**Kick-off: tilt-tray parcel sorting robot**

Postal and courier depots want to sort small parcels without a fixed conveyor. They buy fleets of a few hundred small mobile robots. Each robot carries one parcel across a raised deck and tips it into a chute on its left.

**Load.** Parcels weigh up to 5 kg, in cartons up to 280 x 220 x 150 mm or padded bags. Their centre of gravity may lie 70 mm from the tray's middle. Count a dropped parcel as 150 N. The tray tips within 0.7 s, its lip reaches at least 40 mm outside the body, and parcels slide off unaided. It must stay where it is if power fails.

**Travel.** 3 m/s, reached within 3 m. The robot stops within 3 m for an obstacle, a stop command or a lost supply.

**Deck.** Cells are 555 mm square, with a printed code at each centre. Robots turn on the spot beside each other, so keep the swept circle under 530 mm. Loading belts limit the height to 230 mm with the tray level. Deck seams step up to 4 mm. The air is dry and full of paper dust. People stay off the deck while robots run.

**Power.** 24 V, 30 W on average, four hours between charges and ten minutes on the dock. The dock exists: two sprung contacts 36 mm apart and 62 mm above the deck, 50 A, pressing with 20 N each.

**Handling.** One person lifts a robot off the deck: 15 kg at most, empty.

**Business.** We plan 2,000 a year. This is a mid-priced product, but fleets multiply every cost. We are a small-robot builder. Dedicated tooling must pay back within two years' output, and assembly is by hand at benches, without special lifting gear.

The designer's answer:

**What the brief asks in numbers**

I size the drives for 20 kg: 15 kg of robot and 5 kg of parcel. I ramp at 2 m/s², which reaches 3 m/s in 3²/(2 x 2) = 2.25 m.

- Each drive wheel, 80 mm across: 20 x 2 x 0.04 / 2 = 0.8 N m.
- Pitching, with a 5 kg carton 70 mm off centre: 3.4 N m from its offset, 2.3 from its inertia and 1.8 from the body's, so about 7.5 N m.
- Tilting, with the parcel 70 mm to the far side: 49 N x 0.213 m, plus about 1.3 N m for tray and arms, is 12 N m.

**Decisions**

1. **A circle with two flats turns in one cell.** A 480 x 400 rectangle sweeps 625 mm and can hit a neighbour that turns too. A circle of 480 with flats 400 apart sweeps 483, measured over the power switch. A full circle would turn as well, but its side would stand at 240, only 9 mm short of the tipped lip. The wheels sit on the turning centre, one in each flat.

2. **A low hinge carries the lip outward.** A hinge just under the tray's left edge, 29 mm below the lip, would move the lip out by 29 x sin 56° = 24 mm, or 10 mm past the body. I put the axis inside the body, at y 143 and z 70. At 56 degrees the lip then stands at y 249, which is 49 mm outside. The price is two gooseneck arms that rise through slots in the cover. Raised lips round the slots hold back grit that lies on the cover.

3. **A worm holds the tray.** A planetary reducer wastes less power but needs a brake. A self-locking 80:1 worm needs none, and its losses last only for the short strokes. A 150 W motor gives 0.48 x 80 x 0.4, or about 15.3 N m, continuously, against 12 needed. The gearbox is rated at 16 N m, 32 peak. Full speed is 3000/80 = 37.5 rpm, or 225 degrees a second, so a stroke that speeds up and slows down evenly takes 56/112 = 0.5 s.

4. **The arms stand 62 mm apart, astride the gearbox.** This keeps the hinge short but lets the tray overhang forward. With 5 kg at the tray's front edge, the front arm carries an estimated 41 N m. The arms are therefore 8 mm S355 on 14 mm squares. The 6 mm tilt plate is S355 too: the torque passes the two legs beside its motor notch at an estimated 200 MPa, where 5052 sheet would yield. With the tray level, a leg on each arm and four rubber pads take dropped parcels, so the worm does not.

5. **One planetary stage drives each wheel.** A 40 mm, 100 W motor gives 0.32 N m continuously at 3,000 rpm, too weak and too fast to drive the wheel directly. A 4:1 stage gives 0.32 x 4 x 0.95 = 1.2 N m and 750 rpm, or 3.1 m/s. Motor and encoder end 40 mm from the centre line, which leaves the middle free for the floor camera. One aluminium housing is bracket, gear case and bearing seat. Its two 6001 bearings stand 15 mm apart, with the wheel 20 mm beyond the outer one. 150 N at the wheel puts 150 x 35/15 = 350 N on that bearing, far below its rating of about 5 kN.

6. **Both castors hang on one sprung frame.** Rigid castors would lift a drive wheel at a seam. Separate springs of the same rate would need 14 mm of travel at each castor to resist 7.5 N m, so the body would pitch from stop to stop. Two arms joined by a tube rise and fall together, so the body cannot pitch until one castor is unloaded: 2 x 27 N x 0.15 m = 8.1 N m. That is only 8% over the 7.5 estimated, so the springs must be set anew once the robot is weighed. The frame moves 3.8 mm up and 5 mm down at the castors.

7. **Lithium titanate meets the ten minutes.** An ordinary lithium-ion pack charged at its one-hour rate would miss it. A 24 V, 6 Ah titanate pack holds 144 Wh, which is 4.8 h at 30 W, and takes 6/50 h = 7.2 min at 50 A. The charging port is recessed in the front. The charge switch is in the plus line, so the pads are dead off the dock.

8. **A stop needs no supply.** The power switch, the radio stop or a watchdog opens the motor supply and puts a 0.78 ohm resistor across the motor rail. The turning wheels then brake themselves. A forward distance sensor sees 3 m for normal stops.

**Materials and making at 2,000 a year**

- Shells, tray and port block: injection moulded. The tray is ABS with ribs 17 mm deep, the shells PC-ABS, the port flame-retardant PA6-GF30. Their deep walls carry draft. The shells' port edges lean 3 degrees where the mould halves shut.
- Base plate (3 mm 5052), axle beam and brackets: laser cut, and bent where needed, which needs no dedicated dies. The beam is a channel 26 mm high that stiffens the plate between the drives.
- Drive housings: sawn from one extrusion, with all bores on the axle cut in one set-up.
- Gears: sintered, for 12,000 planets a year; the dies are not costed yet.
- Shafts, spacers, spring posts and guides: turned.
- Tray arms, tilt plate and hinge blocks: laser-cut blanks, then machined.
- Tyres: TPU moulded onto the hubs.
- Housings, gearbox, hinge blocks and tilt plate: each set by a round dowel and a diamond pin. Hole pitches may be 0.1 mm off, which two round dowels would not accept.

**Bought:** motors, worm gearbox, bearings, bushes, castors, battery, camera, sensors, switch, rubber pads and fasteners.

**Cables**

- 10 mm² leads join port, power board and battery.
- Each motor has separate power and encoder leads to the drive board.
- No harness crosses the hinge.
- Only the antenna hangs on the cover. Its loop lets the cover lift 100 mm for unplugging.

**Assembly**

1. Press nuts and standoffs into the base plate; fit the axle beam.
2. Build the wheel drives on the bench, then dowel and bolt them down.
3. Fit camera and port.
4. Build the tilt unit upside down in a nest, with its plate last, and bolt it in.
5. Fit boards, castor frame, springs and battery; lay the harness.
6. Raise the lower shell from below, snap in the switch, and then plug in the battery.
7. Plug in the antenna, lower the cover over the arms, and screw on the cover and then the tray.

For service, four tray screws and eight cover screws open the robot.

**Check against the brief**

Three changes named below are not yet in the model: it still has only the one narrow forward sensor, the underside of its nose is not yet raised, and it carries no ballast.

- Payload and carton size: met. 5 kg asks 12 N m of the tilt drive's 15.3, and the carton fits lengthwise. The flat floor is about 390 x 275 mm with round corners.
- Dropped parcel, 150 N: to be tested.
- Tip time: 0.5 s calculated, to be tested loaded.
- Lip: met, 49 mm outside for 40 asked.
- Sliding off: to be tested. The floor slopes 56 degrees, but the dish's rim only about 24, so sticky bags may hang there; if they do, the tray's left rim must be made flatter.
- Tray held without power: met by the worm, which passes 40%; below 50% it cannot be driven backward.
- Speed: met, 3.1 m/s with new tyres and 3.0 after 3 mm of wear on the diameter, both at 24 V; a nearly empty pack's speed has to be worked out. Run-up: 2.25 m calculated, to be tested for grip.
- Stopping: missed for an obstacle outside the sensor's beam. For one within it the robot needs 2.25 m plus reaction, and without supply an estimated 2 m; both to be tested. Without supply the braking starts harder than 2 m/s², so the nose may dip under an off-centre parcel. The sensor's 2 degree beam sees only straight ahead. It is 2 x 3 m x tan 1° = 0.1 m wide at 3 m, so before release obstacle sensing must be widened to the body's full 400 mm over the whole stopping distance; the choice of sensors, their room in the front and their price have to be worked out.
- Swept circle: met, 483 mm of 530. Height: met, 200 mm of 230.
- Seams: missed when a hard stop dips the nose. The clearance is enough with the body level, 10 mm under the shell and 7.8 under its screw heads. If a hard stop dips the nose until the castor frame meets its stop, only about 3 mm remain under the front heads, too little for a 4 mm seam. Before release the underside of the nose, heads included, must be raised so that such a seam passes even with the rubber buffers squeezed. How far the buffers give has to be worked out, and so has the room in the nose: the flat base plate lies only 3 mm above the shell's underside, and the port bracket's screws end level with that underside. The frame's upward stroke must stay, since a 4 mm seam under one castor takes 2.2 mm of its 3.8 and worn tyres take 1.5. Crossing seams at 3 m/s is to be tested.
- Floor codes: to be tested. The opening shows a patch about 75 mm wide.
- Dust: to be tested. The camera is dust-tight but looks through an open hole, and the arms' slots are open too. A shield for lens and boards has to be designed if dust reaches them.
- Run time: met, 4.8 h with a new battery, and 4 h until it has aged to 120/144 = 83%; how many charges that takes must be asked of its maker. Charging: 7.2 min calculated, to be tested on the dock. Contact positions: met, 36 mm apart and 62 mm above the deck. Contact force: open. The dock pushes back with 40 N, but the empty robot's drive wheels carry only 113 - 54 = 59 N, which asks a friction of 0.68; ballast within the 15 kg has to be worked out.
- Mass: met on an estimate of 11.5 kg of 15; to be weighed.
- Price and tooling payback: not costed; both are due before release.

Trade-offs I accept:

- 5 kg at the far edge of the tray's floor asks 15.1 N m of the tilt drive's 15.3, and 23 of its 24 peak in a half-second stroke. The gearbox maker must confirm the 40%.
- The tray's nose sags an estimated 4 mm once it leaves its pads.
- The centre of mass lies 33 mm to the left, so the right wheel is lightly loaded when empty, and its grip needs testing; any ballast belongs on that side.

design.py (build123d, millimetres) builds the pieces and their assembly, and ends with product, the parts list, where each made piece names the folder of its shop programs. Its other words: bodies: what moves as one, the first standing still; joins: how the copies of a body hold; joints: a tree, each at 0 in the pose drawn; loose: taken away before the rest moves; stops: copies that meet at the end of a range; couples: gears, screws, belts and cables; rolls: how it runs on the floor; springs: their two ends; order: each copy with the way it comes from, and how far; show: about six seconds of the product at work; along: threaded on before the wire is fixed; planet: wheels on a carrier; carries: the load of its use; yearly: how many are made in a year; spec: the ratings, loads, sizes and flows of such a product; drives: what moves each axis; tools: tool points with their payload; unit: two parts of one bought reducer or screw; harnesses: wires and cables with their ends, holds and runs, cut to length. Part 1 of 3:

FILE: design.py
"""Tilt-tray parcel sorting robot. X is forward, Y left (the side of discharge), Z up."""

import functools
import math

from build123d import *


# Body: a circle with two flats, split into a lower shell and an upper cover
BODY_R, BODY_HALF_W, BODY_CORNER = 240, 200, 125
SHELL_Z, SPLIT_Z, TOP_Z = 10, 68, 130
SHOULDER_R, SKIRT_R = 16, 5
WALL, RIB, DRAFT = 3, 1.8, 1.5
WALL_R, RIB_R = WALL / 2, RIB / 2  # inside corners between walls, and at the roots of ribs
SHUT_OFF = 3  # the lean of edges along which a mould's halves shut on each other
SHELL_FLANGE = 32  # the ledge under the base plate
ARCH_W, ARCH_Z, ARCH_R = 90, 85, 22  # the width is that at the skirt
WELL_Y, CHEEK_Y, SILL_W = 128, 171, 18  # the floor passes behind each wheel
FLUTE_D, FLUTE_INSET, FLUTE_ANGLE, FLUTE_X = 13, 8, 36, 67
SHELL_RIB_ANGLES = (16, 27)
PORT_W, PORT_H, PORT_R, PORT_GAP = 78, 38, 4, 0.8
PAD_X, PAD_Y, PAD_D, PAD_H = 178, 60, 20, 15
SLOT_W, SLOT_FROM, SLOT_TO, SLOT_LIP = 11.5, -60, 123, 2
SWITCH_ANGLE, SWITCH_Z, SWITCH_SUNK = -50, 50, 1.5  # in the wall of the front right corner, on the side that the tray lifts away from
SWITCH_HOLE, SWITCH_SEAT, SWITCH_KEY, SWITCH_PANEL = 20.2, 24, 2, 2.5
INSERT_D, INSERT_L = 5.6, 8  # the hole for an M4 heat-set insert of 6.3 over the knurl

# Tray: rows are the underside's height, half length, half width and corner radius
TRAY_Z, TRAY_HALF_W, TRAY_RIB_H = 151, 186, 17
TRAY_ROWS = [(151, 196, 138, 75), (153, 205, 153, 84), (157, 212, 167, 95), (163, 218, 179, 106),
             (170, 223, 190, 115), (180, 228, 201, 123), (192, 233, 210, 129), (204, 238, 217, 133)]
TRAY_RIM = [(0, 200), (45, 195), (92, 183), (138, 175), (178, 169.5), (TRAY_HALF_W, 169)]  # y, z
TRAY_RIB_Y = range(-100, 101, 20)
TRAY_KEEL, TRAY_KEEL_ROOT = (-128, 70, -104, 104), (-200, 220, -136, 116)  # from and to in x and y: full rib depth, and none
TRAY_SCREW_Y = 42
SLEEVE_D, SLEEVE_HEAD, SLEEVE_HEAD_T, SLEEVE_PLAY = 7, 11, 3, 0.3  # sleeves keep the screws' pull off the plastic
PARCEL, PARCEL_AT = (205, 118, 114), (79, -24)

# Wheels
WHEEL_D, WHEEL_W, WHEEL_Y, HUB_FACE_D = 80, 26, 171, 58
AXLE_Z = WHEEL_D / 2

# Tilt axis and its two gooseneck arms
TILT_X, TILT_Y, TILT_Z, TILT_RANGE = -89, 143, 70, 56
ARM_PITCH, ARM_T = 62, 8

# Base plate and sheet brackets
BASE_Z, BASE_T, BASE_INSET = SHELL_Z + WALL, 3, 17
DECK_Z = BASE_Z + BASE_T
SHEET, FOOT_W = 2, 20  # all brackets; the inner bend radius is one thickness
CLINCH = {3: (4.2, 6.3, 1.5), 4: (5.4, 7.9, 2), 5: (6.4, 8.7, 2)}  # press nuts: shank, body, height
STANDOFF_L = 10

# Axle beam: a channel that carries both wheel drives and stiffens the base plate between them
BEAM_HALF_W, BEAM_H, BEAM_WINDOW, BEAM_WINDOW_Y, BEAM_SCREW = 39, 26, (40, 72), 88, (28, 40)
BEAM_Z = DECK_Z + SHEET

# Servo motors with a 40 flange: 100 W at the wheels, 150 W at the tilt
MOTOR_W, MOTOR_L, TILT_MOTOR_L, MOTOR_FLANGE, ENCODER_L = 40, 70, 84, 5, 16
MOTOR_PILOT, MOTOR_PILOT_L, MOTOR_PCD = 30, 2.5, 46
MOTOR_SHAFT, MOTOR_SHAFT_L, MOTOR_FLAT, BOND_GAP = 5, 11, 2, 0.06
POWER_LEAD, ENCODER_LEAD = 8, -8  # from the stator's back

# Wheel drive; lengths count outward from the motor's face
MOTOR_Y, MOTOR_THREAD = 126, 9
HOUSING_L, HOUSING_W, HOUSING_FOOT, HOUSING_FOOT_T = 42, 44, 68, 8
BEAM_HALF_L = MOTOR_Y + HOUSING_L
HOUSING_SCREW_X, HOUSING_SCREW_PITCH, DOWEL_D, DOWEL_L = 28, 26, 4, 12
DIAMOND_D, DIAMOND_L, DIAMOND_SHANK, DIAMOND_LAND, DIAMOND_WAIST = 3.97, 5, 4, 1, 2.5  # a diamond pin lets two holes lie 0.1 off their pitch
COLLAR_D, COLLAR_T, COLLAR_HOLE, COLLAR_SUNK = 6, 1.8, 6.4, 2  # its collar is shut in between the two pieces that it clocks
MODULE, SUN_TEETH, PLANET_TEETH, PLANETS, BACKLASH = 0.6, 18, 18, 3, 0.12
RING_TEETH = SUN_TEETH + 2 * PLANET_TEETH
WHEEL_RATIO = 1 + RING_TEETH / SUN_TEETH
PLANET_R = MODULE * (SUN_TEETH + PLANET_TEETH) / 2
CENTRING_L, THRUST_T, THRUST_BORE, PLANET_PIN_L = 3, 0.5, 13, 14  # the planets run between a hard disc and shim rings
RING_Z, RING_D, RING_W, GEAR_W = CENTRING_L + THRUST_T, 38, 8.5, 8
GEAR_Z, RING_END = RING_Z + (RING_W - GEAR_W) / 2, RING_Z + RING_W
CARRIER_Z, CARRIER_D, CARRIER_T = RING_END + THRUST_T, 31, 6
SHAFT_D, SHOULDER_D, KEY_W, KEY_SUNK, KEYWAY_TOP = 12, 16, 4, 2.5, 7.8  # DIN 6885 on a 12 shaft
BEARING_D, BEARING_W = 28, 8  # 6001
BEARING_SEAT, FLOATING_SEAT = 27.98, 28.02  # N7 holds the outer bearing, which locates the shaft; the inner one slides in G7
SPACER_L, SPACER_BORE, PLANET_BORE = 7, 12.1, 4.03
BEARING_Z = (HOUSING_L - 2 * BEARING_W - SPACER_L, HOUSING_L - BEARING_W)
BORE_CLIP_D, BORE_CLIP_T, BORE_CLIP_SLOT = 29.4, 1.2, 1.3  # DIN 472, 28
BORE_CLIP_Z = (BEARING_Z[0] + BEARING_W + 0.2, BEARING_Z[1] - BORE_CLIP_SLOT)
HUB_Z, HUB_D, HUB_STEP, HUB_POCKET_D, HUB_RECESS_D, HUB_RECESS = WHEEL_Y - MOTOR_Y, 65, 3, 48, 18, 5
HUB_POCKET = HOUSING_L + SPACER_L - HUB_Z
HUB_SEAT = HUB_Z + WHEEL_W - HUB_RECESS
SHAFT_END, END_THREAD = HUB_SEAT - 0.5, 13
WHEEL_KEY_L, WHEEL_KEY_Z = 10, HUB_SEAT - 8
LEAD_IN, EDGE, PRESS, SLIP = 0.5, 0.3, 0.08, 0.02

# Tilt unit; lengths count along the hinge from the middle of the gearbox
TILT_PLATE_W, TILT_PLATE_T, TILT_PLATE_Y = 98, 6, (40, 168)
TILT_FOOT_Z = DECK_Z + TILT_PLATE_T
TILT_SCREW_X, TILT_SCREW_Y, TILT_SCREW_MIDDLE = 41, 27, 77
TILT_NOTCH, TILT_DOWEL_L, GEARBOX_DOWEL, DOWEL_HOLE_L = 44, 16, 18, 8
WORM_RATIO, WORM_CENTRES, WORM_R, GEARBOX_W, GEARBOX_R, GEARBOX_INPUT, OUTPUT_D = 80, 30, 7, 42, 34, 46, 30
BLOCK_W, BLOCK_T, BLOCK_TOP_R, BLOCK_SCREW_PITCH, BLOCK_DOWEL_PITCH, BLOCK_THREAD = 48, 12, 9, 18, 36, 12
BUSH_D, BUSH_L, BUSH_FLANGE, BUSH_PLAY, END_PLAY = 14, 12, 1, 0.04, 0.2
BLOCK_IN = (ARM_PITCH + ARM_T) / 2 + END_PLAY + BUSH_FLANGE
HINGE_L, HINGE_D, HINGE_SEAT, JOURNAL_D = 96, 18, 17.99, 11.98  # h6 in the gearbox, h8 in the bushes
SQUARE, SQUARE_R = 14, 1  # a parcel at the tray's front puts 41 N m on the front arm: 120 MPa on the flats
HINGE_KEY_W, HINGE_KEY_L, HINGE_KEY_SUNK, HINGE_KEYWAY_TOP = 6, 40, 3.5, 11.8  # DIN 6885 on an 18 shaft
HEAD_HOLE = 11.5  # in the base plate, for the screw heads under the tilt plate
ARM_HUB_H, ARM_TOP_H, ARM_ROOT_H, ARM_NECK, ARM_KNEE_Y, ARM_ELBOW_Y, ARM_TIP_Y = 36, 12, 18, 16, 56, 50, -52
ARM_ELBOW_H, ARM_THREAD = 18, 14.5  # the top deepens toward the elbow, where a tray screw's hole takes half its width
ARM_TAIL, ARM_SHOULDER, ARM_LEG, CLAMP_X, CLAMP_SLIT = 20, 36, 9, -13, 1.5
STOP_ANGLE, STOP_D, STOP_L = TILT_RANGE + 1, 6, 20  # a pin over the hinge, in each block, meets the arm's shoulder
STOP_R = (ARM_HUB_H + STOP_D) / 2 / math.cos(math.radians(STOP_ANGLE))
HOME_Y, HOME_SENSOR, HOME_GAP, HOME_SCREW_PITCH = 82, (12, 28, 16), 1.5, 18
HOME_Z = TILT_Z - ARM_ROOT_H / 2 - HOME_GAP - HOME_SENSOR[2] / 2

# Castors: both hang on one sprung frame, two arms welded to a tube, so they rise and fall together. The wheels thus stay
# loaded over seams, and the body cannot pitch until one castor is wholly unloaded. They stand toward the centre of mass, at y 33.
CASTOR_X, CASTOR_Y, CASTOR_H, CASTOR_D, CASTOR_W, CASTOR_TRAIL = 168, 20, 56, 40, 16, 16
CASTOR_PLATE, CASTOR_PITCH, CASTOR_WELL = 50, 38, 82
CASTOR_LEVER, SPRING_LEVER = 100, 152
SWING_W, SWING_H, SWING_END, SWING_WINDOW, SWING_WINDOW_Y = 62, 14, 13, (38, 54), -58
PIVOT_Y, PIVOT_Z, PIVOT_D, PIVOT_WALL, PIVOT_JOURNAL, PIVOT_BUSH_D, PIVOT_BUSH_L = CASTOR_Y - CASTOR_LEVER, 72, 14, 1.5, 13.9, 16, 5
PIVOT_PLAY, PIVOT_END = 0.6, 6
PIVOT_L = 2 * (CASTOR_X + PIVOT_END) + SWING_W
PIVOT_EAR = SWING_W / 2 + PIVOT_PLAY + BUSH_FLANGE
PIVOT_WEB, PIVOT_WEB_H, PIVOT_FOOT, PIVOT_SCREWS = 16, 34, (-21, 10), [(-13, 28), (2, 28)]
POST_OUT, POST_D, DROOP, BUMP = SPRING_LEVER - CASTOR_LEVER, 16, 8, 6  # 5 down and 3.8 up at the castors; a 5 step under one asks 2.7
GUIDE_NECK, GUIDE_D, GUIDE_HEAD, GUIDE_HEAD_T, BUFFER_BORE, BUFFER_L = 8.5, 16, 22, 3, 8, 10
SPRING_D, SPRING_WIRE, SPRING_COILS, SPRING_FREE, SPRING_L = 21, 1.6, 13, 61.5, 39
GUIDE_STEP, GUIDE_L = DROOP + SHEET + BUMP + BUFFER_L, DROOP + SHEET + SPRING_L + GUIDE_HEAD_T
SPRING_Z = CASTOR_H + SHEET

# Charging port
PORT_X, PORT_WALL, PORT_DIVIDER_Z, PORT_SCREW_Y, PORT_SCREW_Z = 221, 2.5, 73, 45, 72
PORT_FILLET, PORT_RELIEF = PORT_WALL / 2, 0.3  # the floor is sunk round the seats of contacts and sensor, so that these clear its fillets
PORT_BRACKET, PORT_NOTCH, PORT_FOOT_W, PORT_FOOT_X = (120, 94), (70, 68), 16, 13
CONTACT, CONTACT_Y, CONTACT_Z = (30, 16, 3), 18, 62
STUD_D, STUD_L, STUD_HEAD, STUD_SEAT = 5, 20, 7, 4.9
EYE, EYE_Z, EYE_SCREW_Y, EYE_WINDOW = (50, 9, 10), 79.2, 9, (72, 9.6, 2)
LUG_T = 1  # a ring terminal

# Battery, camera and boards
BATTERY, BATTERY_AT = (74, 196, 90), (88, 47)  # forty 18650 cells lie across it in five nested rows of eight, 163 x 86, beside its board
BATTERY_Z = DECK_Z + SHEET
BATTERY_PLUG, BATTERY_SOCKET = (15, 78), (-27, -35)  # power, in x and z on its right end; data, on top
STRAP_W, STRAP_X, BATTERY_PLAY = 16, -13, 0.6
FOAM, FOAM_Y, FOAM_SQUEEZED = (STRAP_W, 45, 6), 72, 4
CAMERA_Z, CAMERA_W, CAMERA_SCREW, CAMERA_LEG_W, CAMERA_LEG_SCREW = 80, 38, 14, 52, (17, 35)
CAMERA_HOLE, CAMERA_SOCKET = (60, 58), (11, -22, -7)  # the sealed camera looks through an open hole: a pane would mirror its light
CAMERA_WINDOW, CAMERA_HOLE_R = (CAMERA_HOLE[0] - 2 * SHEET, CAMERA_HOLE[1]), 6  # the same hole in the axle beam
BRUSH_AT, BRUSH_PITCH = (-95, -8), 30
BOARD_T, BOARD_CORNER, RADIO_AT = 1.6, 3, (-27, -20)
BOARDS = {"main": ((80, 120), (0, 0, CAMERA_Z + STANDOFF_L)),  # size, place
          "drive": ((88, 134), (-87, -96, BASE_Z + STANDOFF_L)),
          "power": ((112, 96), (99, -122, BASE_Z + STANDOFF_L))}

CLEAR = {3: 3.4, 4: 4.5, 5: 5.5}  # ISO 273 medium
PITCH = {3: 0.5, 4: 0.7, 5: 0.8}
SUNK_HEAD, SINK_D, NUT_H = 2.24, 9.4, 4.7  # ISO 10642 head over thread, and its M4 countersink; ISO 4032 M5
GROMMET_H, SOCKET_H, TIE_MOUNT_H = 2, 2, 3.5
TERMINAL_W, TERMINAL_H, TERMINAL_PITCH, TERMINAL_PIN, TERMINAL_HOLE = 10, 9, 4.4, 1.1, 1.85  # screw terminals on the power board
FUSE_AT, FUSE_PEG = (-19, -3), 2.4  # the blade fuse's holder
SIDES = (1, -1)
ON_BASE = (Align.CENTER, Align.CENTER, Align.MIN)
HANGING = (Align.CENTER, Align.CENTER, Align.MAX)


def polar(radius, angle):
    return radius * math.cos(math.radians(angle)), radius * math.sin(math.radians(angle))


def corners(x, y, about=(0, 0)):
    return [(about[0] + i * x, about[1] + j * y) for i in SIDES for j in SIDES]


# Each flute: its screw's place, and the direction in which it opens
FLUTES = [(polar(BODY_R - FLUTE_INSET, a), a) for a in (FLUTE_ANGLE, 180 - FLUTE_ANGLE, 180 + FLUTE_ANGLE, -FLUTE_ANGLE)]
FLUTES += [(p, math.copysign(90, p[1])) for p in corners(FLUTE_X, BODY_HALF_W - FLUTE_INSET)]
PADS = corners(PAD_X, PAD_Y)
CORNER_AT = (math.sqrt((BODY_R - BODY_CORNER) ** 2 - (BODY_HALF_W - BODY_CORNER) ** 2), BODY_CORNER - BODY_HALF_W)
SWITCH = Pos(*CORNER_AT, SWITCH_Z) * Rot(Z=SWITCH_ANGLE) * Plane.YZ.offset(BODY_CORNER - SWITCH_SUNK).location
ARM_X = [TILT_X + s * ARM_PITCH / 2 for s in SIDES]
TRAY_RIB_X = [x + s * (ARM_T - RIB) / 2 for x in ARM_X for s in SIDES] + [TILT_X, -29, 0, 29, 58, 120]  # a pair stands on each arm
ARM_TOP, PAD_TOP = TRAY_Z - TRAY_RIB_H, TOP_Z + PAD_H
TRAY_SCREWS = corners(ARM_PITCH / 2, TRAY_SCREW_Y, (TILT_X, 0))
MOTOR_SCREWS = [polar(MOTOR_PCD / 2, 45 + 90 * k) for k in range(4)]
PLANET_PINS = [polar(PLANET_R, 360 / PLANETS * k) for k in range(PLANETS)]
HOUSING_SCREWS = [p for s in SIDES for p in corners(HOUSING_SCREW_X, HOUSING_SCREW_PITCH / 2, (0, s * (MOTOR_Y + HOUSING_L / 2)))]
TILT_PLATE_SCREWS = corners(TILT_SCREW_X, TILT_SCREW_Y, (TILT_X, TILT_SCREW_MIDDLE))
GEARBOX_FOOT = (14, 16)
GEARBOX_SCREWS = corners(*GEARBOX_FOOT, (TILT_X, TILT_Y))
BLOCK_SCREWS = corners(BLOCK_IN + BLOCK_T / 2, BLOCK_SCREW_PITCH / 2, (TILT_X, TILT_Y))
# A round dowel places each of these pieces, and a diamond pin clocks it
HOUSING_DOWELS, HOUSING_DIAMONDS = ([(i * s * HOUSING_SCREW_X, s * (MOTOR_Y + HOUSING_L / 2)) for s in SIDES] for i in SIDES)
BLOCK_DOWELS, BLOCK_DIAMONDS = ([(TILT_X + i * (BLOCK_IN + BLOCK_T / 2), TILT_Y + s * BLOCK_DOWEL_PITCH / 2) for i in SIDES] for s in SIDES)
TILT_DOWEL, GEARBOX_DIAMOND = ((TILT_X, TILT_Y + s * GEARBOX_DOWEL) for s in SIDES)  # this dowel goes on into the base plate
BASE_DIAMOND = (TILT_X - TILT_SCREW_X, TILT_SCREW_MIDDLE)
TILT_PLATE_PINS = [TILT_DOWEL, GEARBOX_DIAMOND, BASE_DIAMOND] + BLOCK_DOWELS + BLOCK_DIAMONDS
BASE_PIN_HOLES = HOUSING_DOWELS + HOUSING_DIAMONDS + [TILT_DOWEL, BASE_DIAMOND]
HOME_FOOT_SCREWS = [(ARM_X[0] - 3, HOME_Y + s * HOME_SCREW_PITCH / 2) for s in SIDES]
CASTOR_SCREWS = corners(CASTOR_PITCH / 2, CASTOR_PITCH / 2)
PORT_FOOT_Y = (PORT_BRACKET[0] - PORT_FOOT_W) / 2
PORT_FEET = [(PORT_X - PORT_FOOT_X, s * PORT_FOOT_Y) for s in SIDES]
BRACKET_SCREWS = [(s * (CASTOR_X + x), PIVOT_Y + s * y) for s in SIDES for x, y in PIVOT_SCREWS] + PORT_FEET
POSTS = [(s * CASTOR_X, CASTOR_Y + POST_OUT) for s in SIDES]
STRAP_LEG = BATTERY[1] / 2 + BATTERY_PLAY + SHEET / 2
STRAP_FOOT = STRAP_LEG + 11
STRAP_SCREWS = [(BATTERY_AT[0] + STRAP_X, BATTERY_AT[1] + s * STRAP_FOOT) for s in SIDES]
BEAM_SCREWS = corners(*BEAM_SCREW)
SHELL_SCREWS = corners(*polar(BODY_R - 25, 31)) + [(0, s * (WELL_Y - SILL_W / 2)) for s in SIDES]
BRUSH_SCREWS = [(BRUSH_AT[0] + s * BRUSH_PITCH / 2, BRUSH_AT[1]) for s in SIDES]
BOARD_HOLES = {"main": corners(27, 54), "drive": corners(39, 62), "power": corners(44, 33, (-5, -5))}
TERMINALS = [("BAT+", (-10, 26)), ("GND", (10, 26)), ("CHG+", (46, -8)), ("GND", (46, 10))]  # on the power board, for 10 mm2
BOARD_POSTS = {name: [(at[0] + x, at[1] + y, at[2]) for x, y in BOARD_HOLES[name]] for name, (_, at) in BOARDS.items()}
BASE_NUTS = HOUSING_SCREWS + TILT_PLATE_SCREWS + BRACKET_SCREWS + STRAP_SCREWS + POSTS


# ---------------------------------------------------------------- shells and tray

def level(z):
    return Plane.XY.offset(z)


def plan(radius, half_width, corner):
    """A circle with two flats, blended into them."""
    angle = math.degrees(math.asin((half_width - corner) / (radius - corner)))
    (x, y), flat = polar(radius, angle), polar(radius - corner, angle)[0]
    with BuildSketch(mode=Mode.PRIVATE) as outline:
        with BuildLine():
            for s in SIDES:
                ThreePointArc((s * x, -s * y), (s * radius, 0), (s * x, s * y))
                RadiusArc((s * x, s * y), (s * flat, s * half_width), -corner)
                Line((s * flat, s * half_width), (-s * flat, s * half_width))
                RadiusArc((-s * flat, s * half_width), (-s * x, s * y), -corner)
        make_face()
    return outline.face()


def body_plan(inset=0):
    return plan(BODY_R - inset, BODY_HALF_W - inset, BODY_CORNER - inset)


@functools.cache
def body_half(end_z, edge_r, inset=0):
    """The solid body from the split up or down to end_z, less inset all round."""
    way = math.copysign(1, end_z - SPLIT_Z)
    with BuildPart(mode=Mode.PRIVATE) as half:
        extrude(level(SPLIT_Z) * body_plan(inset), abs(end_z - SPLIT_Z) - inset, dir=(0, 0, way))
        draft([f for f in half.faces() if abs(f.normal_at().Z) < 0.1], Plane((0, 0, SPLIT_Z), z_dir=(0, 0, way)), DRAFT)
        fillet(half.faces().sort_by(Axis.Z)[-1 if way > 0 else 0].edges(), edge_r - inset)
    return half.part


def insert_hole():
    r, depth = INSERT_D / 2, INSERT_L + 1.5
    return turned((0, 0), (r + LEAD_IN, 0), (r, -LEAD_IN), (r, -depth), (0, -depth))


def flute_places():
    return [Location(at, angle) for at, angle in FLUTES]


@functools.cache
def port_notch():
    """The port's way through both shells; its sides lean in from the split, as their moulds need."""
    w, h = PORT_W / 2 + PORT_GAP, PORT_H / 2 + PORT_GAP
    lean = h * math.tan(math.radians(SHUT_OFF))
    with BuildPart(mode=Mode.PRIVATE) as notch:
        with BuildSketch(Plane((BODY_R - 15, 0, SPLIT_Z), (0, 1, 0), (1, 0, 0))) as outline:
            Polygon((w + lean, 0), (w, h), (-w, h), (-w - lean, 0), (-w, -h), (w, -h), align=None)
            fillet([v for v in outline.vertices() if abs(v.Y) > 1], PORT_R + PORT_GAP)
        extrude(amount=BODY_R)
    return notch.part


def roots(room):
    """The edges along which the last feature meets a shell's wall, top or floor."""
    return [edge for edge in room.edges(Select.NEW) if abs(edge.center().Z - SPLIT_Z) > 1]


@functools.cache
def cover_body():
    """The cover's outside as one solid."""
    with BuildPart(mode=Mode.PRIVATE) as body:
        add(body_half(TOP_Z, SHOULDER_R))
        with BuildSketch(level(SPLIT_Z + WALL)):  # screw flutes
            with Locations(flute_places()), Locations((10, 0)):
                SlotCenterToCenter(20, FLUTE_D)
        extrude(amount=TOP_Z - SPLIT_Z, taper=-1, mode=Mode.SUBTRACT)
        fillet((body.edges(Select.LAST) - body.edges(Select.NEW)).group_by(Axis.Z)[0], RIB_R)  # round the screws' seats
        with BuildSketch(level(TOP_Z)):  # grit lips round the arms' slots
            with Locations([(x, (SLOT_FROM + SLOT_TO) / 2) for x in ARM_X]):
                SlotOverall(SLOT_TO - SLOT_FROM + 5, SLOT_W + 5, rotation=90)
            Circle(4)  # the sprue is cut off here
        extrude(amount=SLOT_LIP, taper=5)
    return body.part


@functools.cache
def cover_room():
    """The room inside the cover."""
    with BuildPart(mode=Mode.PRIVATE) as room:
        add(body_half(TOP_Z, SHOULDER_R, WALL))
        with BuildSketch(level(SPLIT_Z)):  # the flutes' backs
            with Locations(flute_places()), Locations((10, 0)):
                SlotCenterToCenter(20, FLUTE_D + 2 * WALL)
        extrude(amount=TOP_Z - SPLIT_Z, taper=-1, mode=Mode.SUBTRACT)
        fillet(roots(room), WALL_R)
        with BuildPart(mode=Mode.SUBTRACT):
            with BuildSketch(level(TOP_Z - WALL - 7)):  # ribs under the top
                with Locations((-PAD_X, 0), (PAD_X, 0)):
                    Rectangle(RIB, 2 * PAD_Y)
                with Locations((-25, 0), (95, 0)):
                    Rectangle(RIB, 340)
                with Locations([((PAD_X - 25) / 2, s * PAD_Y) for s in SIDES]):
                    Rectangle(PAD_X + 25, RIB)
            extrude(amount=8, taper=-0.6)
            with Locations([(x, y, TOP_Z - 12) for x, y in PADS]):  # bosses for the pads' inserts
                Cone(5.6, 5.9, 12, align=ON_BASE)
        fillet(roots(room), RIB_R)
    return room.part


@functools.cache
def cover_notches():
    """Wheel arches and the upper half of the port."""
    with BuildPart(mode=Mode.PRIVATE) as notches:
        with BuildSketch(Plane.XZ):
            with Locations((0, ARCH_Z - 30)):
                RectangleRounded(ARCH_W, 60, ARCH_R)
        extrude(amount=2 * BODY_HALF_W, both=True)
        add(port_notch())
    return notches.part


@functools.cache
def cover_holes():
    with BuildPart(mode=Mode.PRIVATE) as holes:
        with BuildSketch(level(TOP_Z - WALL - 1)):
            with Locations([(x, (SLOT_FROM + SLOT_TO) / 2) for x in ARM_X]):
                SlotOverall(SLOT_TO - SLOT_FROM, SLOT_W, rotation=90)
        extrude(amount=WALL + SLOT_LIP + 2, taper=-1)
        with Locations([(x, y, SPLIT_Z - 1) for (x, y), _ in FLUTES]):
            Cylinder(CLEAR[4] / 2, WALL + 2, align=ON_BASE)
        with Locations([(x, y, TOP_Z) for x, y in PADS]):
            add(insert_hole())
    return holes.part


def make_upper_cover():
    with BuildPart() as cover:
        add(cover_body())
        for hollow in (cover_room(), cover_notches(), cover_holes()):
            add(hollow, mode=Mode.SUBTRACT)
    return cover.part


@functools.cache
def shell_body():
    """The lower shell's outside as one solid."""
    with BuildPart(mode=Mode.PRIVATE) as body:
        add(body_half(SHELL_Z, SKIRT_R))
        with BuildSketch(level(SHELL_Z - 1)):  # the screw pillars are cored from below
            with Locations(flute_places()):
                Circle(3.7)
        extrude(amount=SPLIT_Z - SHELL_Z - INSERT_L - 3, taper=0.6, mode=Mode.SUBTRACT)
        fillet(body.edges(Select.LAST).group_by(Axis.Z)[-1], WALL_R)
    return body.part


@functools.cache
def shell_room():
    """The room inside the lower shell, with its openings."""
    floor, height = SHELL_Z + WALL, SPLIT_Z - SHELL_Z
    with BuildPart(mode=Mode.PRIVATE) as room:
        add(body_half(SHELL_Z, SKIRT_R, WALL))
        with BuildPart(mode=Mode.SUBTRACT):
            with BuildSketch(level(floor - 1)):  # wheel cheeks, whose free edges lean
                Rectangle(ARCH_W + 2 * WALL, 2 * BODY_HALF_W)
            extrude(amount=height, taper=0.6)
            with BuildSketch(Plane.YZ), Locations((0, floor - 1)):
                top = CHEEK_Y + height * math.tan(math.radians(SHUT_OFF))
                Polygon((-CHEEK_Y, 0), (CHEEK_Y, 0), (top, height), (-top, height), align=None)
            extrude(amount=ARCH_W, both=True, mode=Mode.SUBTRACT)
            with BuildSketch(level(floor - 1)):  # screw pillars
                with Locations(flute_places()), Locations((6, 0)):
                    SlotCenterToCenter(12, 12.4)
            extrude(amount=height, taper=0.6)
        fillet(roots(room), WALL_R)
        with BuildSketch(level(floor - 1)):  # wall ribs
            for angle in SHELL_RIB_ANGLES:
                for s in SIDES:
                    with PolarLocations(BODY_R - 5, 2, s * angle):
                        Rectangle(14, 2.4)
        extrude(amount=height, taper=0.6, mode=Mode.SUBTRACT)
        fillet(roots(room), RIB_R)
        with BuildSketch(level(SHELL_Z - 1)):  # the floor is open under the base plate
            add(body_plan(SHELL_FLANGE))
            with Locations([(0, s * BODY_HALF_W) for s in SIDES]):
                RectangleRounded(ARCH_W + 2 * SILL_W, 2 * (BODY_HALF_W - WELL_Y + SILL_W), 20, mode=Mode.SUBTRACT)
            with Locations(SHELL_SCREWS):  # wide, for the scatter of the shrinkage
                Circle(2.5)
            with Locations(PORT_FEET), Locations((-5, 0)):  # room for two press nuts
                SlotCenterToCenter(10, 12)
        extrude(amount=WALL + 2)
        with Locations([(x, y, SPLIT_Z) for (x, y), _ in FLUTES]):
            add(insert_hole())
    return room.part


@functools.cache
def wheel_wells():
    """The arches through the lower shell's wall and floor, drawn downward."""
    with BuildPart(mode=Mode.PRIVATE) as wells:
        with BuildSketch(level(SHELL_Z - 1)):
            with Locations([(0, s * BODY_HALF_W) for s in SIDES]):
                RectangleRounded(ARCH_W, 2 * (BODY_HALF_W - WELL_Y), 5)
        extrude(amount=SPLIT_Z - SHELL_Z + 1, taper=0.6)
    return wells.part


@functools.cache
def switch_opening():
    """The power switch's seat and keyed hole, which a side core forms."""
    with BuildPart(mode=Mode.PRIVATE) as opening:
        with BuildSketch():
            Circle(SWITCH_SEAT / 2)
        extrude(amount=BODY_CORNER, taper=-2)
        with BuildSketch(level(-WALL - 1)):
            Circle(SWITCH_HOLE / 2)
            Rectangle(SWITCH_KEY + 0.3, SWITCH_HOLE / 2 + 0.9, align=(Align.CENTER, Align.MIN))
        extrude(amount=WALL + 1, taper=-0.6)
    return SWITCH * opening.part


def make_lower_shell():
    with BuildPart() as shell:
        add(shell_body())
        for hollow in (shell_room(), wheel_wells(), port_notch(), switch_opening()):
            add(hollow, mode=Mode.SUBTRACT)
    return shell.part


@functools.cache
def tray_dish(inside=False):
    """The solid that the tray's underside bounds, or the room above its face."""
    with BuildPart(mode=Mode.PRIVATE) as dish:
        sections = []
        for k, (z, half_l, half_w, corner) in enumerate(TRAY_ROWS):
            if inside:  # one wall up, and inward by what the slope leaves of the wall
                below, above = TRAY_ROWS[max(k - 1, 0)], TRAY_ROWS[min(k + 1, len(TRAY_ROWS) - 1)]
                in_l, in_w = (WALL * math.tan(math.atan2(above[0] - below[0], above[i] - below[i]) / 2) for i in (1, 2))
                z, half_l, half_w, corner = z + WALL, half_l - in_l, half_w - in_w, corner - in_w
            sections.append(level(z) * plan(half_l, half_w, corner))
        loft(sections)
    return dish.part


@functools.cache
def below_tray_rim(half_width=TRAY_HALF_W):
    """All that lies under the rim's wave, which rises to a lip in the middle of each end."""
    wave = [(-y, z) for y, z in TRAY_RIM[:0:-1]] + TRAY_RIM
    side = [wave[-1]] + [(half_width, wave[-1][1])] * (half_width > TRAY_HALF_W) + [(half_width, TRAY_Z - 50)]
    with BuildPart(mode=Mode.PRIVATE) as below:
        with BuildSketch(Plane.YZ.offset(-BODY_R - 40)):
            with BuildLine():
                Spline(wave)
                Polyline(side + [(-y, z) for y, z in side[::-1]])
            make_face()
        extrude(amount=2 * BODY_R + 80, dir=(1, 0, 0))
    return below.part


@functools.cache
def tray_body():
    """The tray's outside as one solid, with ribs, pad rings and screw bosses, before its rim is cut."""
    with BuildPart(mode=Mode.PRIVATE) as body:
        add(tray_dish())
        ribs = [((0, y), 2 * math.sqrt((PAD_X + 3) ** 2 - y * y) - (abs(y) > PAD_Y) * 20, RIB) for y in TRAY_RIB_Y]
        ribs += [((x, 0), RIB, -2 * TRAY_KEEL_ROOT[2]) for x in TRAY_RIB_X]
        with BuildPart():
            for at, length, width in ribs:
                with BuildSketch(level(ARM_TOP)), Locations(at):
                    Rectangle(length, width)
                extrude(amount=TRAY_RIB_H + 1.5, taper=-0.6)
            for z, (x0, x1, y0, y1) in ((ARM_TOP, TRAY_KEEL), (TRAY_Z + 0.5, TRAY_KEEL_ROOT)):  # the ribs run out toward the rim
                with BuildSketch(level(z)), Locations((x0, y0)):
                    Rectangle(x1 - x0, y1 - y0, align=Align.MIN)
            loft(mode=Mode.INTERSECT)
            with Locations([(x, y, ARM_TOP) for x, y in TRAY_SCREWS]):
                Cone(6, 8, TRAY_RIB_H + 1.5, align=ON_BASE)
            with Locations([(x, y, PAD_TOP) for x, y in PADS]):
                Cone(7.5, 7.6, TRAY_Z - PAD_TOP + 1.5, align=ON_BASE)
                Cone(5.7, 5.6, TRAY_Z - PAD_TOP + 1.5, align=ON_BASE, mode=Mode.SUBTRACT)
    return body.part


@functools.cache
def tray_holes():
    """Counterbores for the sleeves."""
    bore, seat = (SLEEVE_D + SLEEVE_PLAY) / 2, (SLEEVE_HEAD + SLEEVE_PLAY) / 2
    with BuildPart(mode=Mode.PRIVATE) as holes:
        with Locations([(x, y, TRAY_Z + WALL + 0.5) for x, y in TRAY_SCREWS]):
            Cone(bore, bore + 0.2, WALL + TRAY_RIB_H + 0.5, align=HANGING)
            Cone(seat, seat + 0.05, SLEEVE_HEAD_T + 0.5, align=HANGING)
    return holes.part


def make_tray():
    with BuildPart() as tray:
        add(tray_body())
        add(below_tray_rim(), mode=Mode.INTERSECT)
        add(tray_dish(inside=True), mode=Mode.SUBTRACT)
        add(tray_holes(), mode=Mode.SUBTRACT)
    return tray.part


def make_tray_sleeve():
    """Countersunk for ISO 10642 M4; it stands on the arm and holds the tray under its flat head."""
    length, r, head = TRAY_RIB_H + WALL, SLEEVE_D / 2, SLEEVE_HEAD / 2
    with BuildPart() as part:
        add(turned((0, 0), (head, 0), (head, -SLEEVE_HEAD_T), (r, -SLEEVE_HEAD_T), (r, EDGE - length), (r - EDGE, -length), (0, -length)))
        CounterSinkHole(CLEAR[4] / 2, SINK_D / 2, counter_sink_angle=90)
    return part.part


def make_rest_pad():
    with BuildPart() as pad:
        Cone(PAD_D / 2, PAD_D / 2 - 1, PAD_H, align=ON_BASE)
        fillet(pad.edges().sort_by(Axis.Z)[-1], 1.5)
        Cylinder(2, INSERT_L, align=HANGING)
    return pad.part


def make_parcel():
    with BuildPart() as parcel:
        Box(*PARCEL, align=ON_BASE)
        fillet(parcel.edges(), 2)
    return parcel.part


# ---------------------------------------------------------------- chassis

def bent_section(*points):
    """A bracket's section about its centre line, which turns through right angles."""
    line = [Vector(p) for p in points]
    normals = [(b - a).normalized().rotate(Axis.Z, 90) * (SHEET / 2) for a, b in zip(line, line[1:])]
    shifts = [normals[0], *(a + b for a, b in zip(normals, normals[1:])), normals[-1]]
    with BuildSketch(mode=Mode.PRIVATE) as section:
        with BuildLine():
            Polyline([p - n for p, n in zip(line, shifts)] + [p + n for p, n in zip(line, shifts)][::-1], close=True)
        make_face()
        for k in range(1, len(line) - 1):
            turn = math.copysign(1, normals[k - 1].cross(normals[k]).Z)
            fillet(section.vertices().sort_by_distance(line[k] + shifts[k] * turn)[0], SHEET)
            fillet(section.vertices().sort_by_distance(line[k] - shifts[k] * turn)[0], 2 * SHEET)
    return section.face()


def hat_section(half_span, clear_height, foot):
    low, high = SHEET / 2, clear_height + SHEET / 2
    return bent_section((-half_span - foot, low), (-half_span, low), (-half_span, high), (half_span, high), (half_span, low), (half_span + foot, low))


def channel_section(half_width, height):
    x = half_width - SHEET / 2
    return bent_section((-x, height), (-x, SHEET / 2), (x, SHEET / 2), (x, height))


def turned(*profile):
    """A solid of revolution about Z through (radius, z)."""
    with BuildPart(mode=Mode.PRIVATE) as part:
        with BuildSketch(Plane.XZ):
            with BuildLine():
                Polyline(profile, close=True)
            make_face()
        revolve(axis=Axis.Z)
    return part.part


def sleeve(bore, outside, length):
    with BuildPart(mode=Mode.PRIVATE) as part:
        Cylinder(outside / 2, length, align=ON_BASE)
        Hole(bore / 2)
        chamfer(part.edges().filter_by(GeomType.CIRCLE), EDGE)
    return part.part


def make_base_plate():
    with BuildPart() as plate:
        with BuildSketch():
            add(body_plan(BASE_INSET))
            with Locations([(0, s * BODY_HALF_W) for s in SIDES]):
                RectangleRounded(ARCH_W + 2 * (WALL + WALL_R) + 3, 2 * (BODY_HALF_W - BEAM_HALF_L), 3, mode=Mode.SUBTRACT)
            RectangleRounded(*CAMERA_HOLE, CAMERA_HOLE_R, mode=Mode.SUBTRACT)
            for places, d in (([(s * CASTOR_X, CASTOR_Y) for s in SIDES], CASTOR_WELL),
                              (GEARBOX_SCREWS + BLOCK_SCREWS, HEAD_HOLE),
                              (BASE_NUTS, CLINCH[5][0]),
                              (BEAM_SCREWS + SHELL_SCREWS, CLINCH[4][0]),
                              (BRUSH_SCREWS + [p[:2] for p in BOARD_POSTS["drive"] + BOARD_POSTS["power"]], CLINCH[3][0]),
                              (BASE_PIN_HOLES, DOWEL_D + SLIP)):
                with Locations(places):
                    Circle(d / 2, mode=Mode.SUBTRACT)
        extrude(amount=BASE_T)
    return plate.part


def bent_beam():
    with BuildPart(mode=Mode.PRIVATE) as beam:
        extrude(Plane.XZ * channel_section(BEAM_HALF_W, BEAM_H), BEAM_HALF_L, both=True)
        with BuildSketch():
            RectangleRounded(*CAMERA_WINDOW, CAMERA_HOLE_R)
            with Locations([(0, s * BEAM_WINDOW_Y) for s in SIDES]):
                RectangleRounded(*BEAM_WINDOW, 6)
            for places, d in ((HOUSING_SCREWS, CLEAR[5]), (BEAM_SCREWS + HOUSING_DOWELS, CLEAR[4]), (HOUSING_DIAMONDS, COLLAR_HOLE)):
                with Locations(places):
                    Circle(d / 2)
        extrude(amount=SHEET, mode=Mode.SUBTRACT)
        with Locations(camera_leg_holes(DECK_Z)):
            Hole(CLINCH[4][0] / 2)
    return beam.part


def make_axle_beam():
    """Its ends lie open in the wheel arches, and its camera window from below, so their edges are broken."""
    with BuildPart() as beam:
        add(bent_beam())
        ends = beam.faces().sort_by(Axis.Y)
        window = beam.edges().filter_by(Plane.XY).filter_by_position(Axis.X, -CAMERA_HOLE[0] / 2, CAMERA_HOLE[0] / 2)
        window = window.filter_by_position(Axis.Y, -CAMERA_HOLE[1] / 2 - 1, CAMERA_HOLE[1] / 2 + 1)
        chamfer(ends[0].edges() + ends[-1].edges() + window, EDGE)
    return beam.part


def camera_leg_holes(origin_z):
    y, z = CAMERA_LEG_SCREW
    return [Location((0, s * y, z - origin_z), (0, 90, 0)) for s in SIDES]


def make_port_bracket():
    """Its face lies in XY with Y up; the contacts' studs pass through the notch."""
    width, height = PORT_BRACKET
    with BuildPart() as bracket:
        with BuildSketch() as face:
            with Locations((0, height)):
                Rectangle(width, height - 3 * SHEET, align=(Align.CENTER, Align.MAX))
                Rectangle(*PORT_NOTCH, align=(Align.CENTER, Align.MAX), mode=Mode.SUBTRACT)
            fillet([v for v in face.vertices() if v.Y > 4 * SHEET], 4)
        extrude(amount=-SHEET)
        foot = bent_section((4 * SHEET, -SHEET / 2), (SHEET / 2, -SHEET / 2), (SHEET / 2, -FOOT_W - 1))
        for s in SIDES:
            extrude(Plane.YZ.offset(s * PORT_FOOT_Y) * foot, PORT_FOOT_W / 2, both=True)
        with Locations([(s * PORT_SCREW_Y, PORT_SCREW_Z - DECK_Z) for s in SIDES]):
            Hole(CLINCH[4][0] / 2)
        with Locations([Location((s * PORT_FOOT_Y, 0, -PORT_FOOT_X), (90, 0, 0)) for s in SIDES]):
            Hole(CLEAR[5] / 2)
    return bracket.part


def make_castor_arm():
    """A channel about its castor, with taller cheeks at the tube. The pivot bracket's screws are reached through its window."""
    start, end, axis = -CASTOR_LEVER - SWING_END, POST_OUT + SWING_END, PIVOT_Z - CASTOR_H
    top, cheek = axis + SWING_END, SWING_END - CASTOR_LEVER
    with BuildPart() as arm:
        extrude(Plane.XZ.offset(-start) * channel_section(SWING_W / 2, top), end - start, dir=(0, 1, 0))
        with BuildSketch(Plane.YZ):
            Polygon((cheek, top), (cheek + 30, SWING_H), (end, SWING_H), (end, top), align=None)
            with Locations((-CASTOR_LEVER, axis)):
                Circle(PIVOT_D / 2 + 0.1)
        extrude(amount=SWING_W, both=True, mode=Mode.SUBTRACT)
        with BuildSketch():
            with Locations((0, POST_OUT)):
                SlotOverall(GUIDE_NECK + 3, GUIDE_NECK + 2, rotation=90)
            with Locations((0, SWING_WINDOW_Y)):
                RectangleRounded(*SWING_WINDOW, 4)
            with Locations(CASTOR_SCREWS):
                Circle(CLINCH[5][0] / 2)
        extrude(amount=SHEET, mode=Mode.SUBTRACT)
    return arm.part


def make_castor_tube():
    """Ties the two castor arms together; its turned ends are the frame's journals."""
    r, journal, end = PIVOT_D / 2, PIVOT_JOURNAL / 2, PIVOT_L / 2
    half = [(r, end - PIVOT_END - LEAD_IN), (journal, end - PIVOT_END), (journal, end - LEAD_IN), (journal - LEAD_IN, end), (r - PIVOT_WALL, end)]
    return turned(*[(x, -z) for x, z in half[::-1]], *half)


def make_pivot_bracket():
    """About the tube's axis; the web stands along it and takes the castors' drag."""
    start, end = PIVOT_FOOT
    ear, axis = PIVOT_EAR + SHEET / 2, PIVOT_Z - DECK_Z
    with BuildPart() as bracket:
        foot = bent_section((PIVOT_WEB + FOOT_W, SHEET / 2), (PIVOT_WEB, SHEET / 2), (PIVOT_WEB, PIVOT_WEB_H))
        extrude(Plane.YZ.offset(start) * foot, end - start, dir=(1, 0, 0))
        web = bent_section((start, PIVOT_WEB), (ear, PIVOT_WEB), (ear, -SWING_END))
        extrude(level(3 * SHEET) * web, PIVOT_WEB_H - 3 * SHEET, dir=(0, 0, 1))
        with BuildSketch(Plane.YZ.offset(PIVOT_EAR)), Locations((0, axis)):
            Rectangle(2 * SWING_END, axis - PIVOT_WEB_H, align=(Align.CENTER, Align.MAX))
            Circle(SWING_END)
            Circle(PIVOT_BUSH_D / 2, mode=Mode.SUBTRACT)
        extrude(amount=SHEET)
        with Locations(PIVOT_SCREWS):
            Hole(CLEAR[5] / 2)
    return bracket.part


def make_spring_post():
    """Its top is the castor arm's lower stop."""
    return sleeve(CLEAR[5], POST_D, CASTOR_H - DROOP - DECK_Z)


def make_spring_guide():
    """The step over its neck backs the buffer, and its head seats the spring."""
    head = GUIDE_L - GUIDE_HEAD_T
    with BuildPart() as guide:
        add(turned((0, 0), (GUIDE_NECK / 2, 0), (GUIDE_NECK / 2, GUIDE_STEP), (GUIDE_D / 2, GUIDE_STEP), (GUIDE_D / 2, head),
                   (GUIDE_HEAD / 2, head), (GUIDE_HEAD / 2, GUIDE_L), (0, GUIDE_L)))
        Hole(CLEAR[5] / 2)
    return guide.part


def make_castor_buffer():
    """The castor arm's upper stop: a length of rubber tube, stretched over the guide's neck."""
    with BuildPart() as buffer:
        Cylinder(GUIDE_D / 2, BUFFER_L, align=ON_BASE)
        Hole(BUFFER_BORE / 2)
    return buffer.part


def make_castor_spring():
    with BuildPart() as spring:
        Cylinder(SPRING_D / 2, SPRING_L, align=ON_BASE)
        Hole(SPRING_D / 2 - SPRING_WIRE)
    return spring.part


def make_camera_bracket():
    """Straddles the axle beam. The camera hangs under it, and the main board stands on its wings."""
    leg, low, (post_x, post_y) = BEAM_HALF_W + SHEET / 2, CAMERA_LEG_SCREW[1] - 7 - CAMERA_Z, BOARD_HOLES["main"][0]
    with BuildPart() as bracket:
        extrude(Plane.XZ * bent_section((-leg, low), (-leg, SHEET / 2), (leg, SHEET / 2), (leg, low)), CAMERA_LEG_W / 2, both=True)
        with BuildSketch():
            RectangleRounded(2 * post_x + 13, 2 * post_y + 13, 5)
        extrude(amount=SHEET)
        for places, d in ((camera_leg_holes(CAMERA_Z), CLEAR[4]), (corners(CAMERA_SCREW, CAMERA_SCREW), CLEAR[3]), (BOARD_HOLES["main"], CLINCH[3][0])):
            with Locations(places):
                Hole(d / 2)
    return bracket.part


def make_battery_tray():
    with BuildPart() as tray:
        extrude(Plane.XZ * channel_section(BATTERY[0] / 2 + BATTERY_PLAY + SHEET, 22), STRAP_LEG + FOOT_W - 1, both=True)
        with Locations([(STRAP_X, s * STRAP_FOOT) for s in SIDES]):
            Hole(CLEAR[5] / 2)
    return tray.part


def make_battery_strap():
    with BuildPart() as strap:
        extrude(Plane.YZ * hat_section(STRAP_LEG, BATTERY[2] + FOAM_SQUEEZED, FOOT_W - 1), STRAP_W / 2, both=True)
        with Locations([(0, s * STRAP_FOOT) for s in SIDES]):
            Hole(CLEAR[5] / 2)
    return strap.part


def make_battery_foam():
    with BuildPart() as foam:
        with BuildSketch():
            RectangleRounded(*FOAM[:2], 3)
        extrude(amount=FOAM[2])
    return foam.part


def board(name):
    with BuildPart() as bare:
        with BuildSketch():
            RectangleRounded(*BOARDS[name][0], BOARD_CORNER)
            with Locations(BOARD_HOLES[name]):
                Circle(1.6, mode=Mode.SUBTRACT)
        extrude(amount=BOARD_T)
    return bare.part


def make_main_board():
    return board("main")


def make_drive_board():
    return board("drive")


def make_power_board():
    with BuildPart() as bare:
        add(board("power"))
        with Locations([at for _, at in TERMINALS]), GridLocations(TERMINAL_PITCH, TERMINAL_PITCH, 3, 3):
            Hole(TERMINAL_HOLE / 2)
        with Locations(FUSE_AT):
            Hole(FUSE_PEG / 2)
    return bare.part

# ---------------------------------------------------------------- charging port

def make_port_block():
    """An insulating box, open toward +Z: the contacts lie under its divider, the obstacle sensor over it."""
    depth, floor = BODY_R - 0.5 - PORT_X, PORT_WALL - PORT_RELIEF
    with BuildPart() as block:
        with BuildSketch():
            RectangleRounded(PORT_W, PORT_H, PORT_R)
        extrude(amount=depth, taper=0.7)
        with BuildSketch():  # ears
            with Locations((0, PORT_SCREW_Z - SPLIT_Z)):
                RectangleRounded(2 * PORT_SCREW_Y + 14, 16, 4)
        extrude(amount=PORT_WALL, taper=1)
        fillet(block.edges(Select.NEW).filter_by_position(Axis.Z, 1, PORT_WALL), PORT_FILLET)
        with BuildPart(mode=Mode.SUBTRACT) as pockets:
            with BuildSketch(level(floor)) as mouths:
                Rectangle(PORT_W - 2 * PORT_WALL, PORT_H - 2 * PORT_WALL)
                with Locations((0, PORT_DIVIDER_Z - SPLIT_Z)):
                    Rectangle(PORT_W, 2, mode=Mode.SUBTRACT)
                fillet(mouths.vertices(), PORT_R - PORT_WALL)
            extrude(amount=depth, taper=-0.7)
            fillet(pockets.edges().group_by(Axis.Z)[0], PORT_FILLET)
        with BuildSketch(level(floor)):  # ledges for the window
            with Locations([(s * (EYE[0] / 2 + 4), EYE_Z - SPLIT_Z) for s in SIDES]):
                Rectangle(2, EYE[1] + 3)
        extrude(amount=PORT_RELIEF + EYE[2] + 0.5, taper=0.7)
        fillet(block.edges(Select.NEW), PORT_FILLET / 2)
        with BuildSketch(level(floor)):  # two ribs part the contacts and keep them from turning
            with Locations((0, CONTACT_Z - SPLIT_Z)):
                Rectangle(2 * CONTACT_Y - CONTACT[0] - 0.4, CONTACT[1] + 6)
                Rectangle(2, CONTACT[1] + 6, mode=Mode.SUBTRACT)
        extrude(amount=PORT_RELIEF + CONTACT[2] + 2, taper=1)
        fillet(block.edges(Select.NEW), PORT_FILLET / 2)
        with BuildSketch(level(floor)):  # seats
            with Locations([(s * CONTACT_Y, CONTACT_Z - SPLIT_Z) for s in SIDES]):
                RectangleRounded(CONTACT[0] - 2, CONTACT[1] - 2, 1)
            with Locations((0, EYE_Z - SPLIT_Z)):
                RectangleRounded(EYE[0] - 2, EYE[1] - 3, 1)
        extrude(amount=PORT_RELIEF)
        with Locations(Location((0, 0, -PORT_X), (90, 0, 0))):  # the mouth follows the body
            Cylinder(BODY_R - 0.5, 2 * PORT_H, mode=Mode.INTERSECT)
        for y, z, d in ((PORT_SCREW_Y, PORT_SCREW_Z, 4), (CONTACT_Y, CONTACT_Z, 5), (EYE_SCREW_Y, EYE_Z, 3)):
            with Locations([(s * y, z - SPLIT_Z) for s in SIDES]):
                Hole(CLEAR[d] / 2)
        with Locations((0, EYE_Z - SPLIT_Z)):  # the sensor's plug
            Box(9, 7, 2 * PORT_WALL + 1, mode=Mode.SUBTRACT)
    return block.part


def make_charge_contact():
    with BuildPart() as contact:
        with BuildSketch():
            RectangleRounded(*CONTACT[:2], 2)
        extrude(amount=CONTACT[2])
        with Locations((0, 0, CONTACT[2])):
            CounterSinkHole(STUD_SEAT / 2, STUD_HEAD / 2, counter_sink_angle=90)
    return contact.part


def make_sensor_window():
    with BuildPart() as window:
        with BuildSketch():
            RectangleRounded(*EYE_WINDOW[:2], 2)
        extrude(amount=EYE_WINDOW[2])
    return window.part


# ---------------------------------------------------------------- wheel drive

def gear_flanks(teeth, addendum, dedendum, backlash):
    """For each 20 degree involute tooth, the points up its leading flank and down its trailing one."""
    pitch, pressure = MODULE * teeth / 2, math.radians(20)
    base, root, tip = pitch * math.cos(pressure), pitch - dedendum * MODULE, pitch + addendum * MODULE
    start = max(base, root)
    flank = []
    for radius in [root] * (root < base) + [start, (2 * start + tip) / 3, tip]:
        roll = math.acos(min(base / radius, 1))
        half = (math.pi * MODULE - backlash) / (4 * pitch) + math.tan(pressure) - pressure - math.tan(roll) + roll
        flank.append((radius, math.degrees(half)))
    return [([polar(r, 360 * k / teeth - a) for r, a in flank], [polar(r, 360 * k / teeth + a) for r, a in flank[::-1]]) for k in range(teeth)]


def gear_outline(teeth, addendum=1, dedendum=1.25, backlash=BACKLASH):
    flanks = gear_flanks(teeth, addendum, dedendum, backlash)
    with BuildSketch(mode=Mode.PRIVATE) as outline:
        with BuildLine():
            for (up, down), (following, _) in zip(flanks, flanks[1:] + flanks[:1]):
                ThreePointArc(up[-3:])
                Line(up[-1], down[0])
                ThreePointArc(down[:3])
                Polyline(down[2:] + following[:-2])
        make_face()
    return outline.face()


def d_section(play=0):
    """The motor's shaft with its flat."""
    with BuildSketch(mode=Mode.PRIVATE) as section:
        Circle((MOTOR_SHAFT + play) / 2)
        with Locations((MOTOR_FLAT + play / 2 + 1, 0)):
            Rectangle(2, MOTOR_SHAFT, mode=Mode.SUBTRACT)
    return section.face()


def keyed_bore(d=SHAFT_D, width=KEY_W, top=KEYWAY_TOP):
    """An H7 bore with a DIN 6885 keyway toward +X."""
    with BuildSketch(mode=Mode.PRIVATE) as bore:
        Circle(d / 2)
        Rectangle(top, width, align=(Align.MIN, Align.CENTER))
    return bore.face()


def housing_section():
    """The extrusion, about the axle."""
    floor = BEAM_Z - AXLE_Z
    with BuildSketch(mode=Mode.PRIVATE) as section:
        with Locations((0, floor)):
            Rectangle(HOUSING_W, HOUSING_W / 2 - floor, align=(Align.CENTER, Align.MIN))
            Rectangle(HOUSING_FOOT, HOUSING_FOOT_T, align=(Align.CENTER, Align.MIN))
        fillet(section.vertices().group_by(Axis.Y)[-1], 4)
        fillet(section.vertices().group_by(Axis.Y)[1], 1.5)
    return section.face()


def make_drive_housing():
    """Bracket, gear case and bearing housing in one"""
    bore = [(0, 0), (RING_D / 2 + LEAD_IN, 0), (RING_D / 2, LEAD_IN), (RING_D / 2, RING_END), (CARRIER_D / 2 + 1, RING_END),
            (CARRIER_D / 2 + 1, BEARING_Z[0]), (BEARING_D / 2 + LEAD_IN, BEARING_Z[0]), (FLOATING_SEAT / 2, BEARING_Z[0] + LEAD_IN),
            (FLOATING_SEAT / 2, BORE_CLIP_Z[0] + 1), (BEARING_SEAT / 2, BORE_CLIP_Z[0] + 1),
            (BEARING_SEAT / 2, HOUSING_L - LEAD_IN), (BEARING_D / 2 + LEAD_IN, HOUSING_L), (0, HOUSING_L)]
    with BuildPart() as housing:
        extrude(housing_section(), HOUSING_L, dir=(0, 0, 1))
        add(turned(*bore), mode=Mode.SUBTRACT)
        with Locations([(0, 0, z) for z in BORE_CLIP_Z]):
            Cylinder(BORE_CLIP_D / 2, BORE_CLIP_SLOT, align=ON_BASE, mode=Mode.SUBTRACT)
        with Locations(MOTOR_SCREWS):
            add(tapped_hole(4, MOTOR_THREAD), mode=Mode.SUBTRACT)
        with BuildSketch(Plane.XZ):
            with Locations(corners(HOUSING_SCREW_X, HOUSING_SCREW_PITCH / 2, (0, HOUSING_L / 2))):
                Circle(CLEAR[5] / 2)
            with Locations([(s * HOUSING_SCREW_X, HOUSING_L / 2) for s in SIDES]):
                Circle((DOWEL_D - SLIP) / 2)
        extrude(amount=AXLE_Z, mode=Mode.SUBTRACT)
    return housing.part


def tapped_hole(d, depth):
    """A blind hole toward +Z: the thread, and three pitches of core hole past it."""
    core, end = (d - PITCH[d]) / 2, depth + 3 * PITCH[d]
    return turned((0, 0), (d / 2, 0), (d / 2, depth), (core, depth), (core, end), (0, end + core * math.tan(math.radians(20))))


def make_ring_gear():
    with BuildPart() as ring:
        Cylinder((RING_D + PRESS) / 2, RING_W, align=ON_BASE)
        chamfer(ring.edges().filter_by(GeomType.CIRCLE), EDGE)
        extrude(ring_opening(), RING_W, dir=(0, 0, 1), mode=Mode.SUBTRACT)
    return ring.part


def ring_opening():
    """The ring's teeth are shortened to clear the planets' roots."""
    return Rot(Z=180 / RING_TEETH) * gear_outline(RING_TEETH, 1.25, 0.8, -BACKLASH)


def make_sun_gear():
    with BuildPart() as sun:
        with BuildSketch():
            add(gear_outline(SUN_TEETH))
            add(d_section(BOND_GAP), mode=Mode.SUBTRACT)
        extrude(amount=GEAR_W)
    return sun.part


def make_planet_gear(bore=PLANET_BORE):
    with BuildPart() as planet:
        with BuildSketch():
            add(gear_outline(PLANET_TEETH), rotation=180 / PLANET_TEETH)
            Circle(bore / 2, mode=Mode.SUBTRACT)
        extrude(amount=GEAR_W)
    return planet.part


def make_centring_ring():
    """Centres the motor's pilot in the ring gear's seat."""
    with BuildPart() as ring:
        Cylinder((RING_D - 2 * SLIP) / 2, CENTRING_L, align=ON_BASE)
        Hole(MOTOR_PILOT / 2 + SLIP)
        chamfer(ring.edges().group_by(Axis.Z)[-1], EDGE)
    return ring.part


def make_thrust_disc():
    """Keeps the planets off the motor's face."""
    with BuildPart() as disc:
        Cylinder(RING_D / 2 - 0.15, THRUST_T, align=ON_BASE)
        Hole(THRUST_BORE / 2)
    return disc.part


def make_wheel_shaft():
    """Planet carrier and wheel shaft in one."""
    back, r = CARRIER_Z + CARRIER_T, SHAFT_D / 2
    with BuildPart() as shaft:
        add(turned((0, CARRIER_Z), (CARRIER_D / 2, CARRIER_Z), (CARRIER_D / 2, back), (SHOULDER_D / 2, back), (SHOULDER_D / 2, BEARING_Z[0]),
                   (r, BEARING_Z[0]), (r, SHAFT_END - LEAD_IN), (r - LEAD_IN, SHAFT_END), (0, SHAFT_END)))
        with Locations(PLANET_PINS):
            Hole((DOWEL_D - SLIP) / 2)
        with BuildSketch(Plane.YZ.offset(r - KEY_SUNK)), Locations((0, WHEEL_KEY_Z)):
            SlotOverall(WHEEL_KEY_L, KEY_W, rotation=90)
        extrude(amount=KEY_W, mode=Mode.SUBTRACT)
        with Locations(Location((0, 0, SHAFT_END), (180, 0, 0))):
            add(tapped_hole(5, END_THREAD), mode=Mode.SUBTRACT)
    return shaft.part


def make_spacer():
    return sleeve(SPACER_BORE, SHOULDER_D, SPACER_L)


def hub_rim():
    """Radius and z along the face that the tyre is bonded to."""
    return [(HUB_FACE_D / 2, 0), (HUB_FACE_D / 2, HUB_STEP), (HUB_D / 2, HUB_STEP), (HUB_D / 2, WHEEL_W - HUB_STEP),
            (HUB_FACE_D / 2, WHEEL_W - HUB_STEP), (HUB_FACE_D / 2, WHEEL_W)]
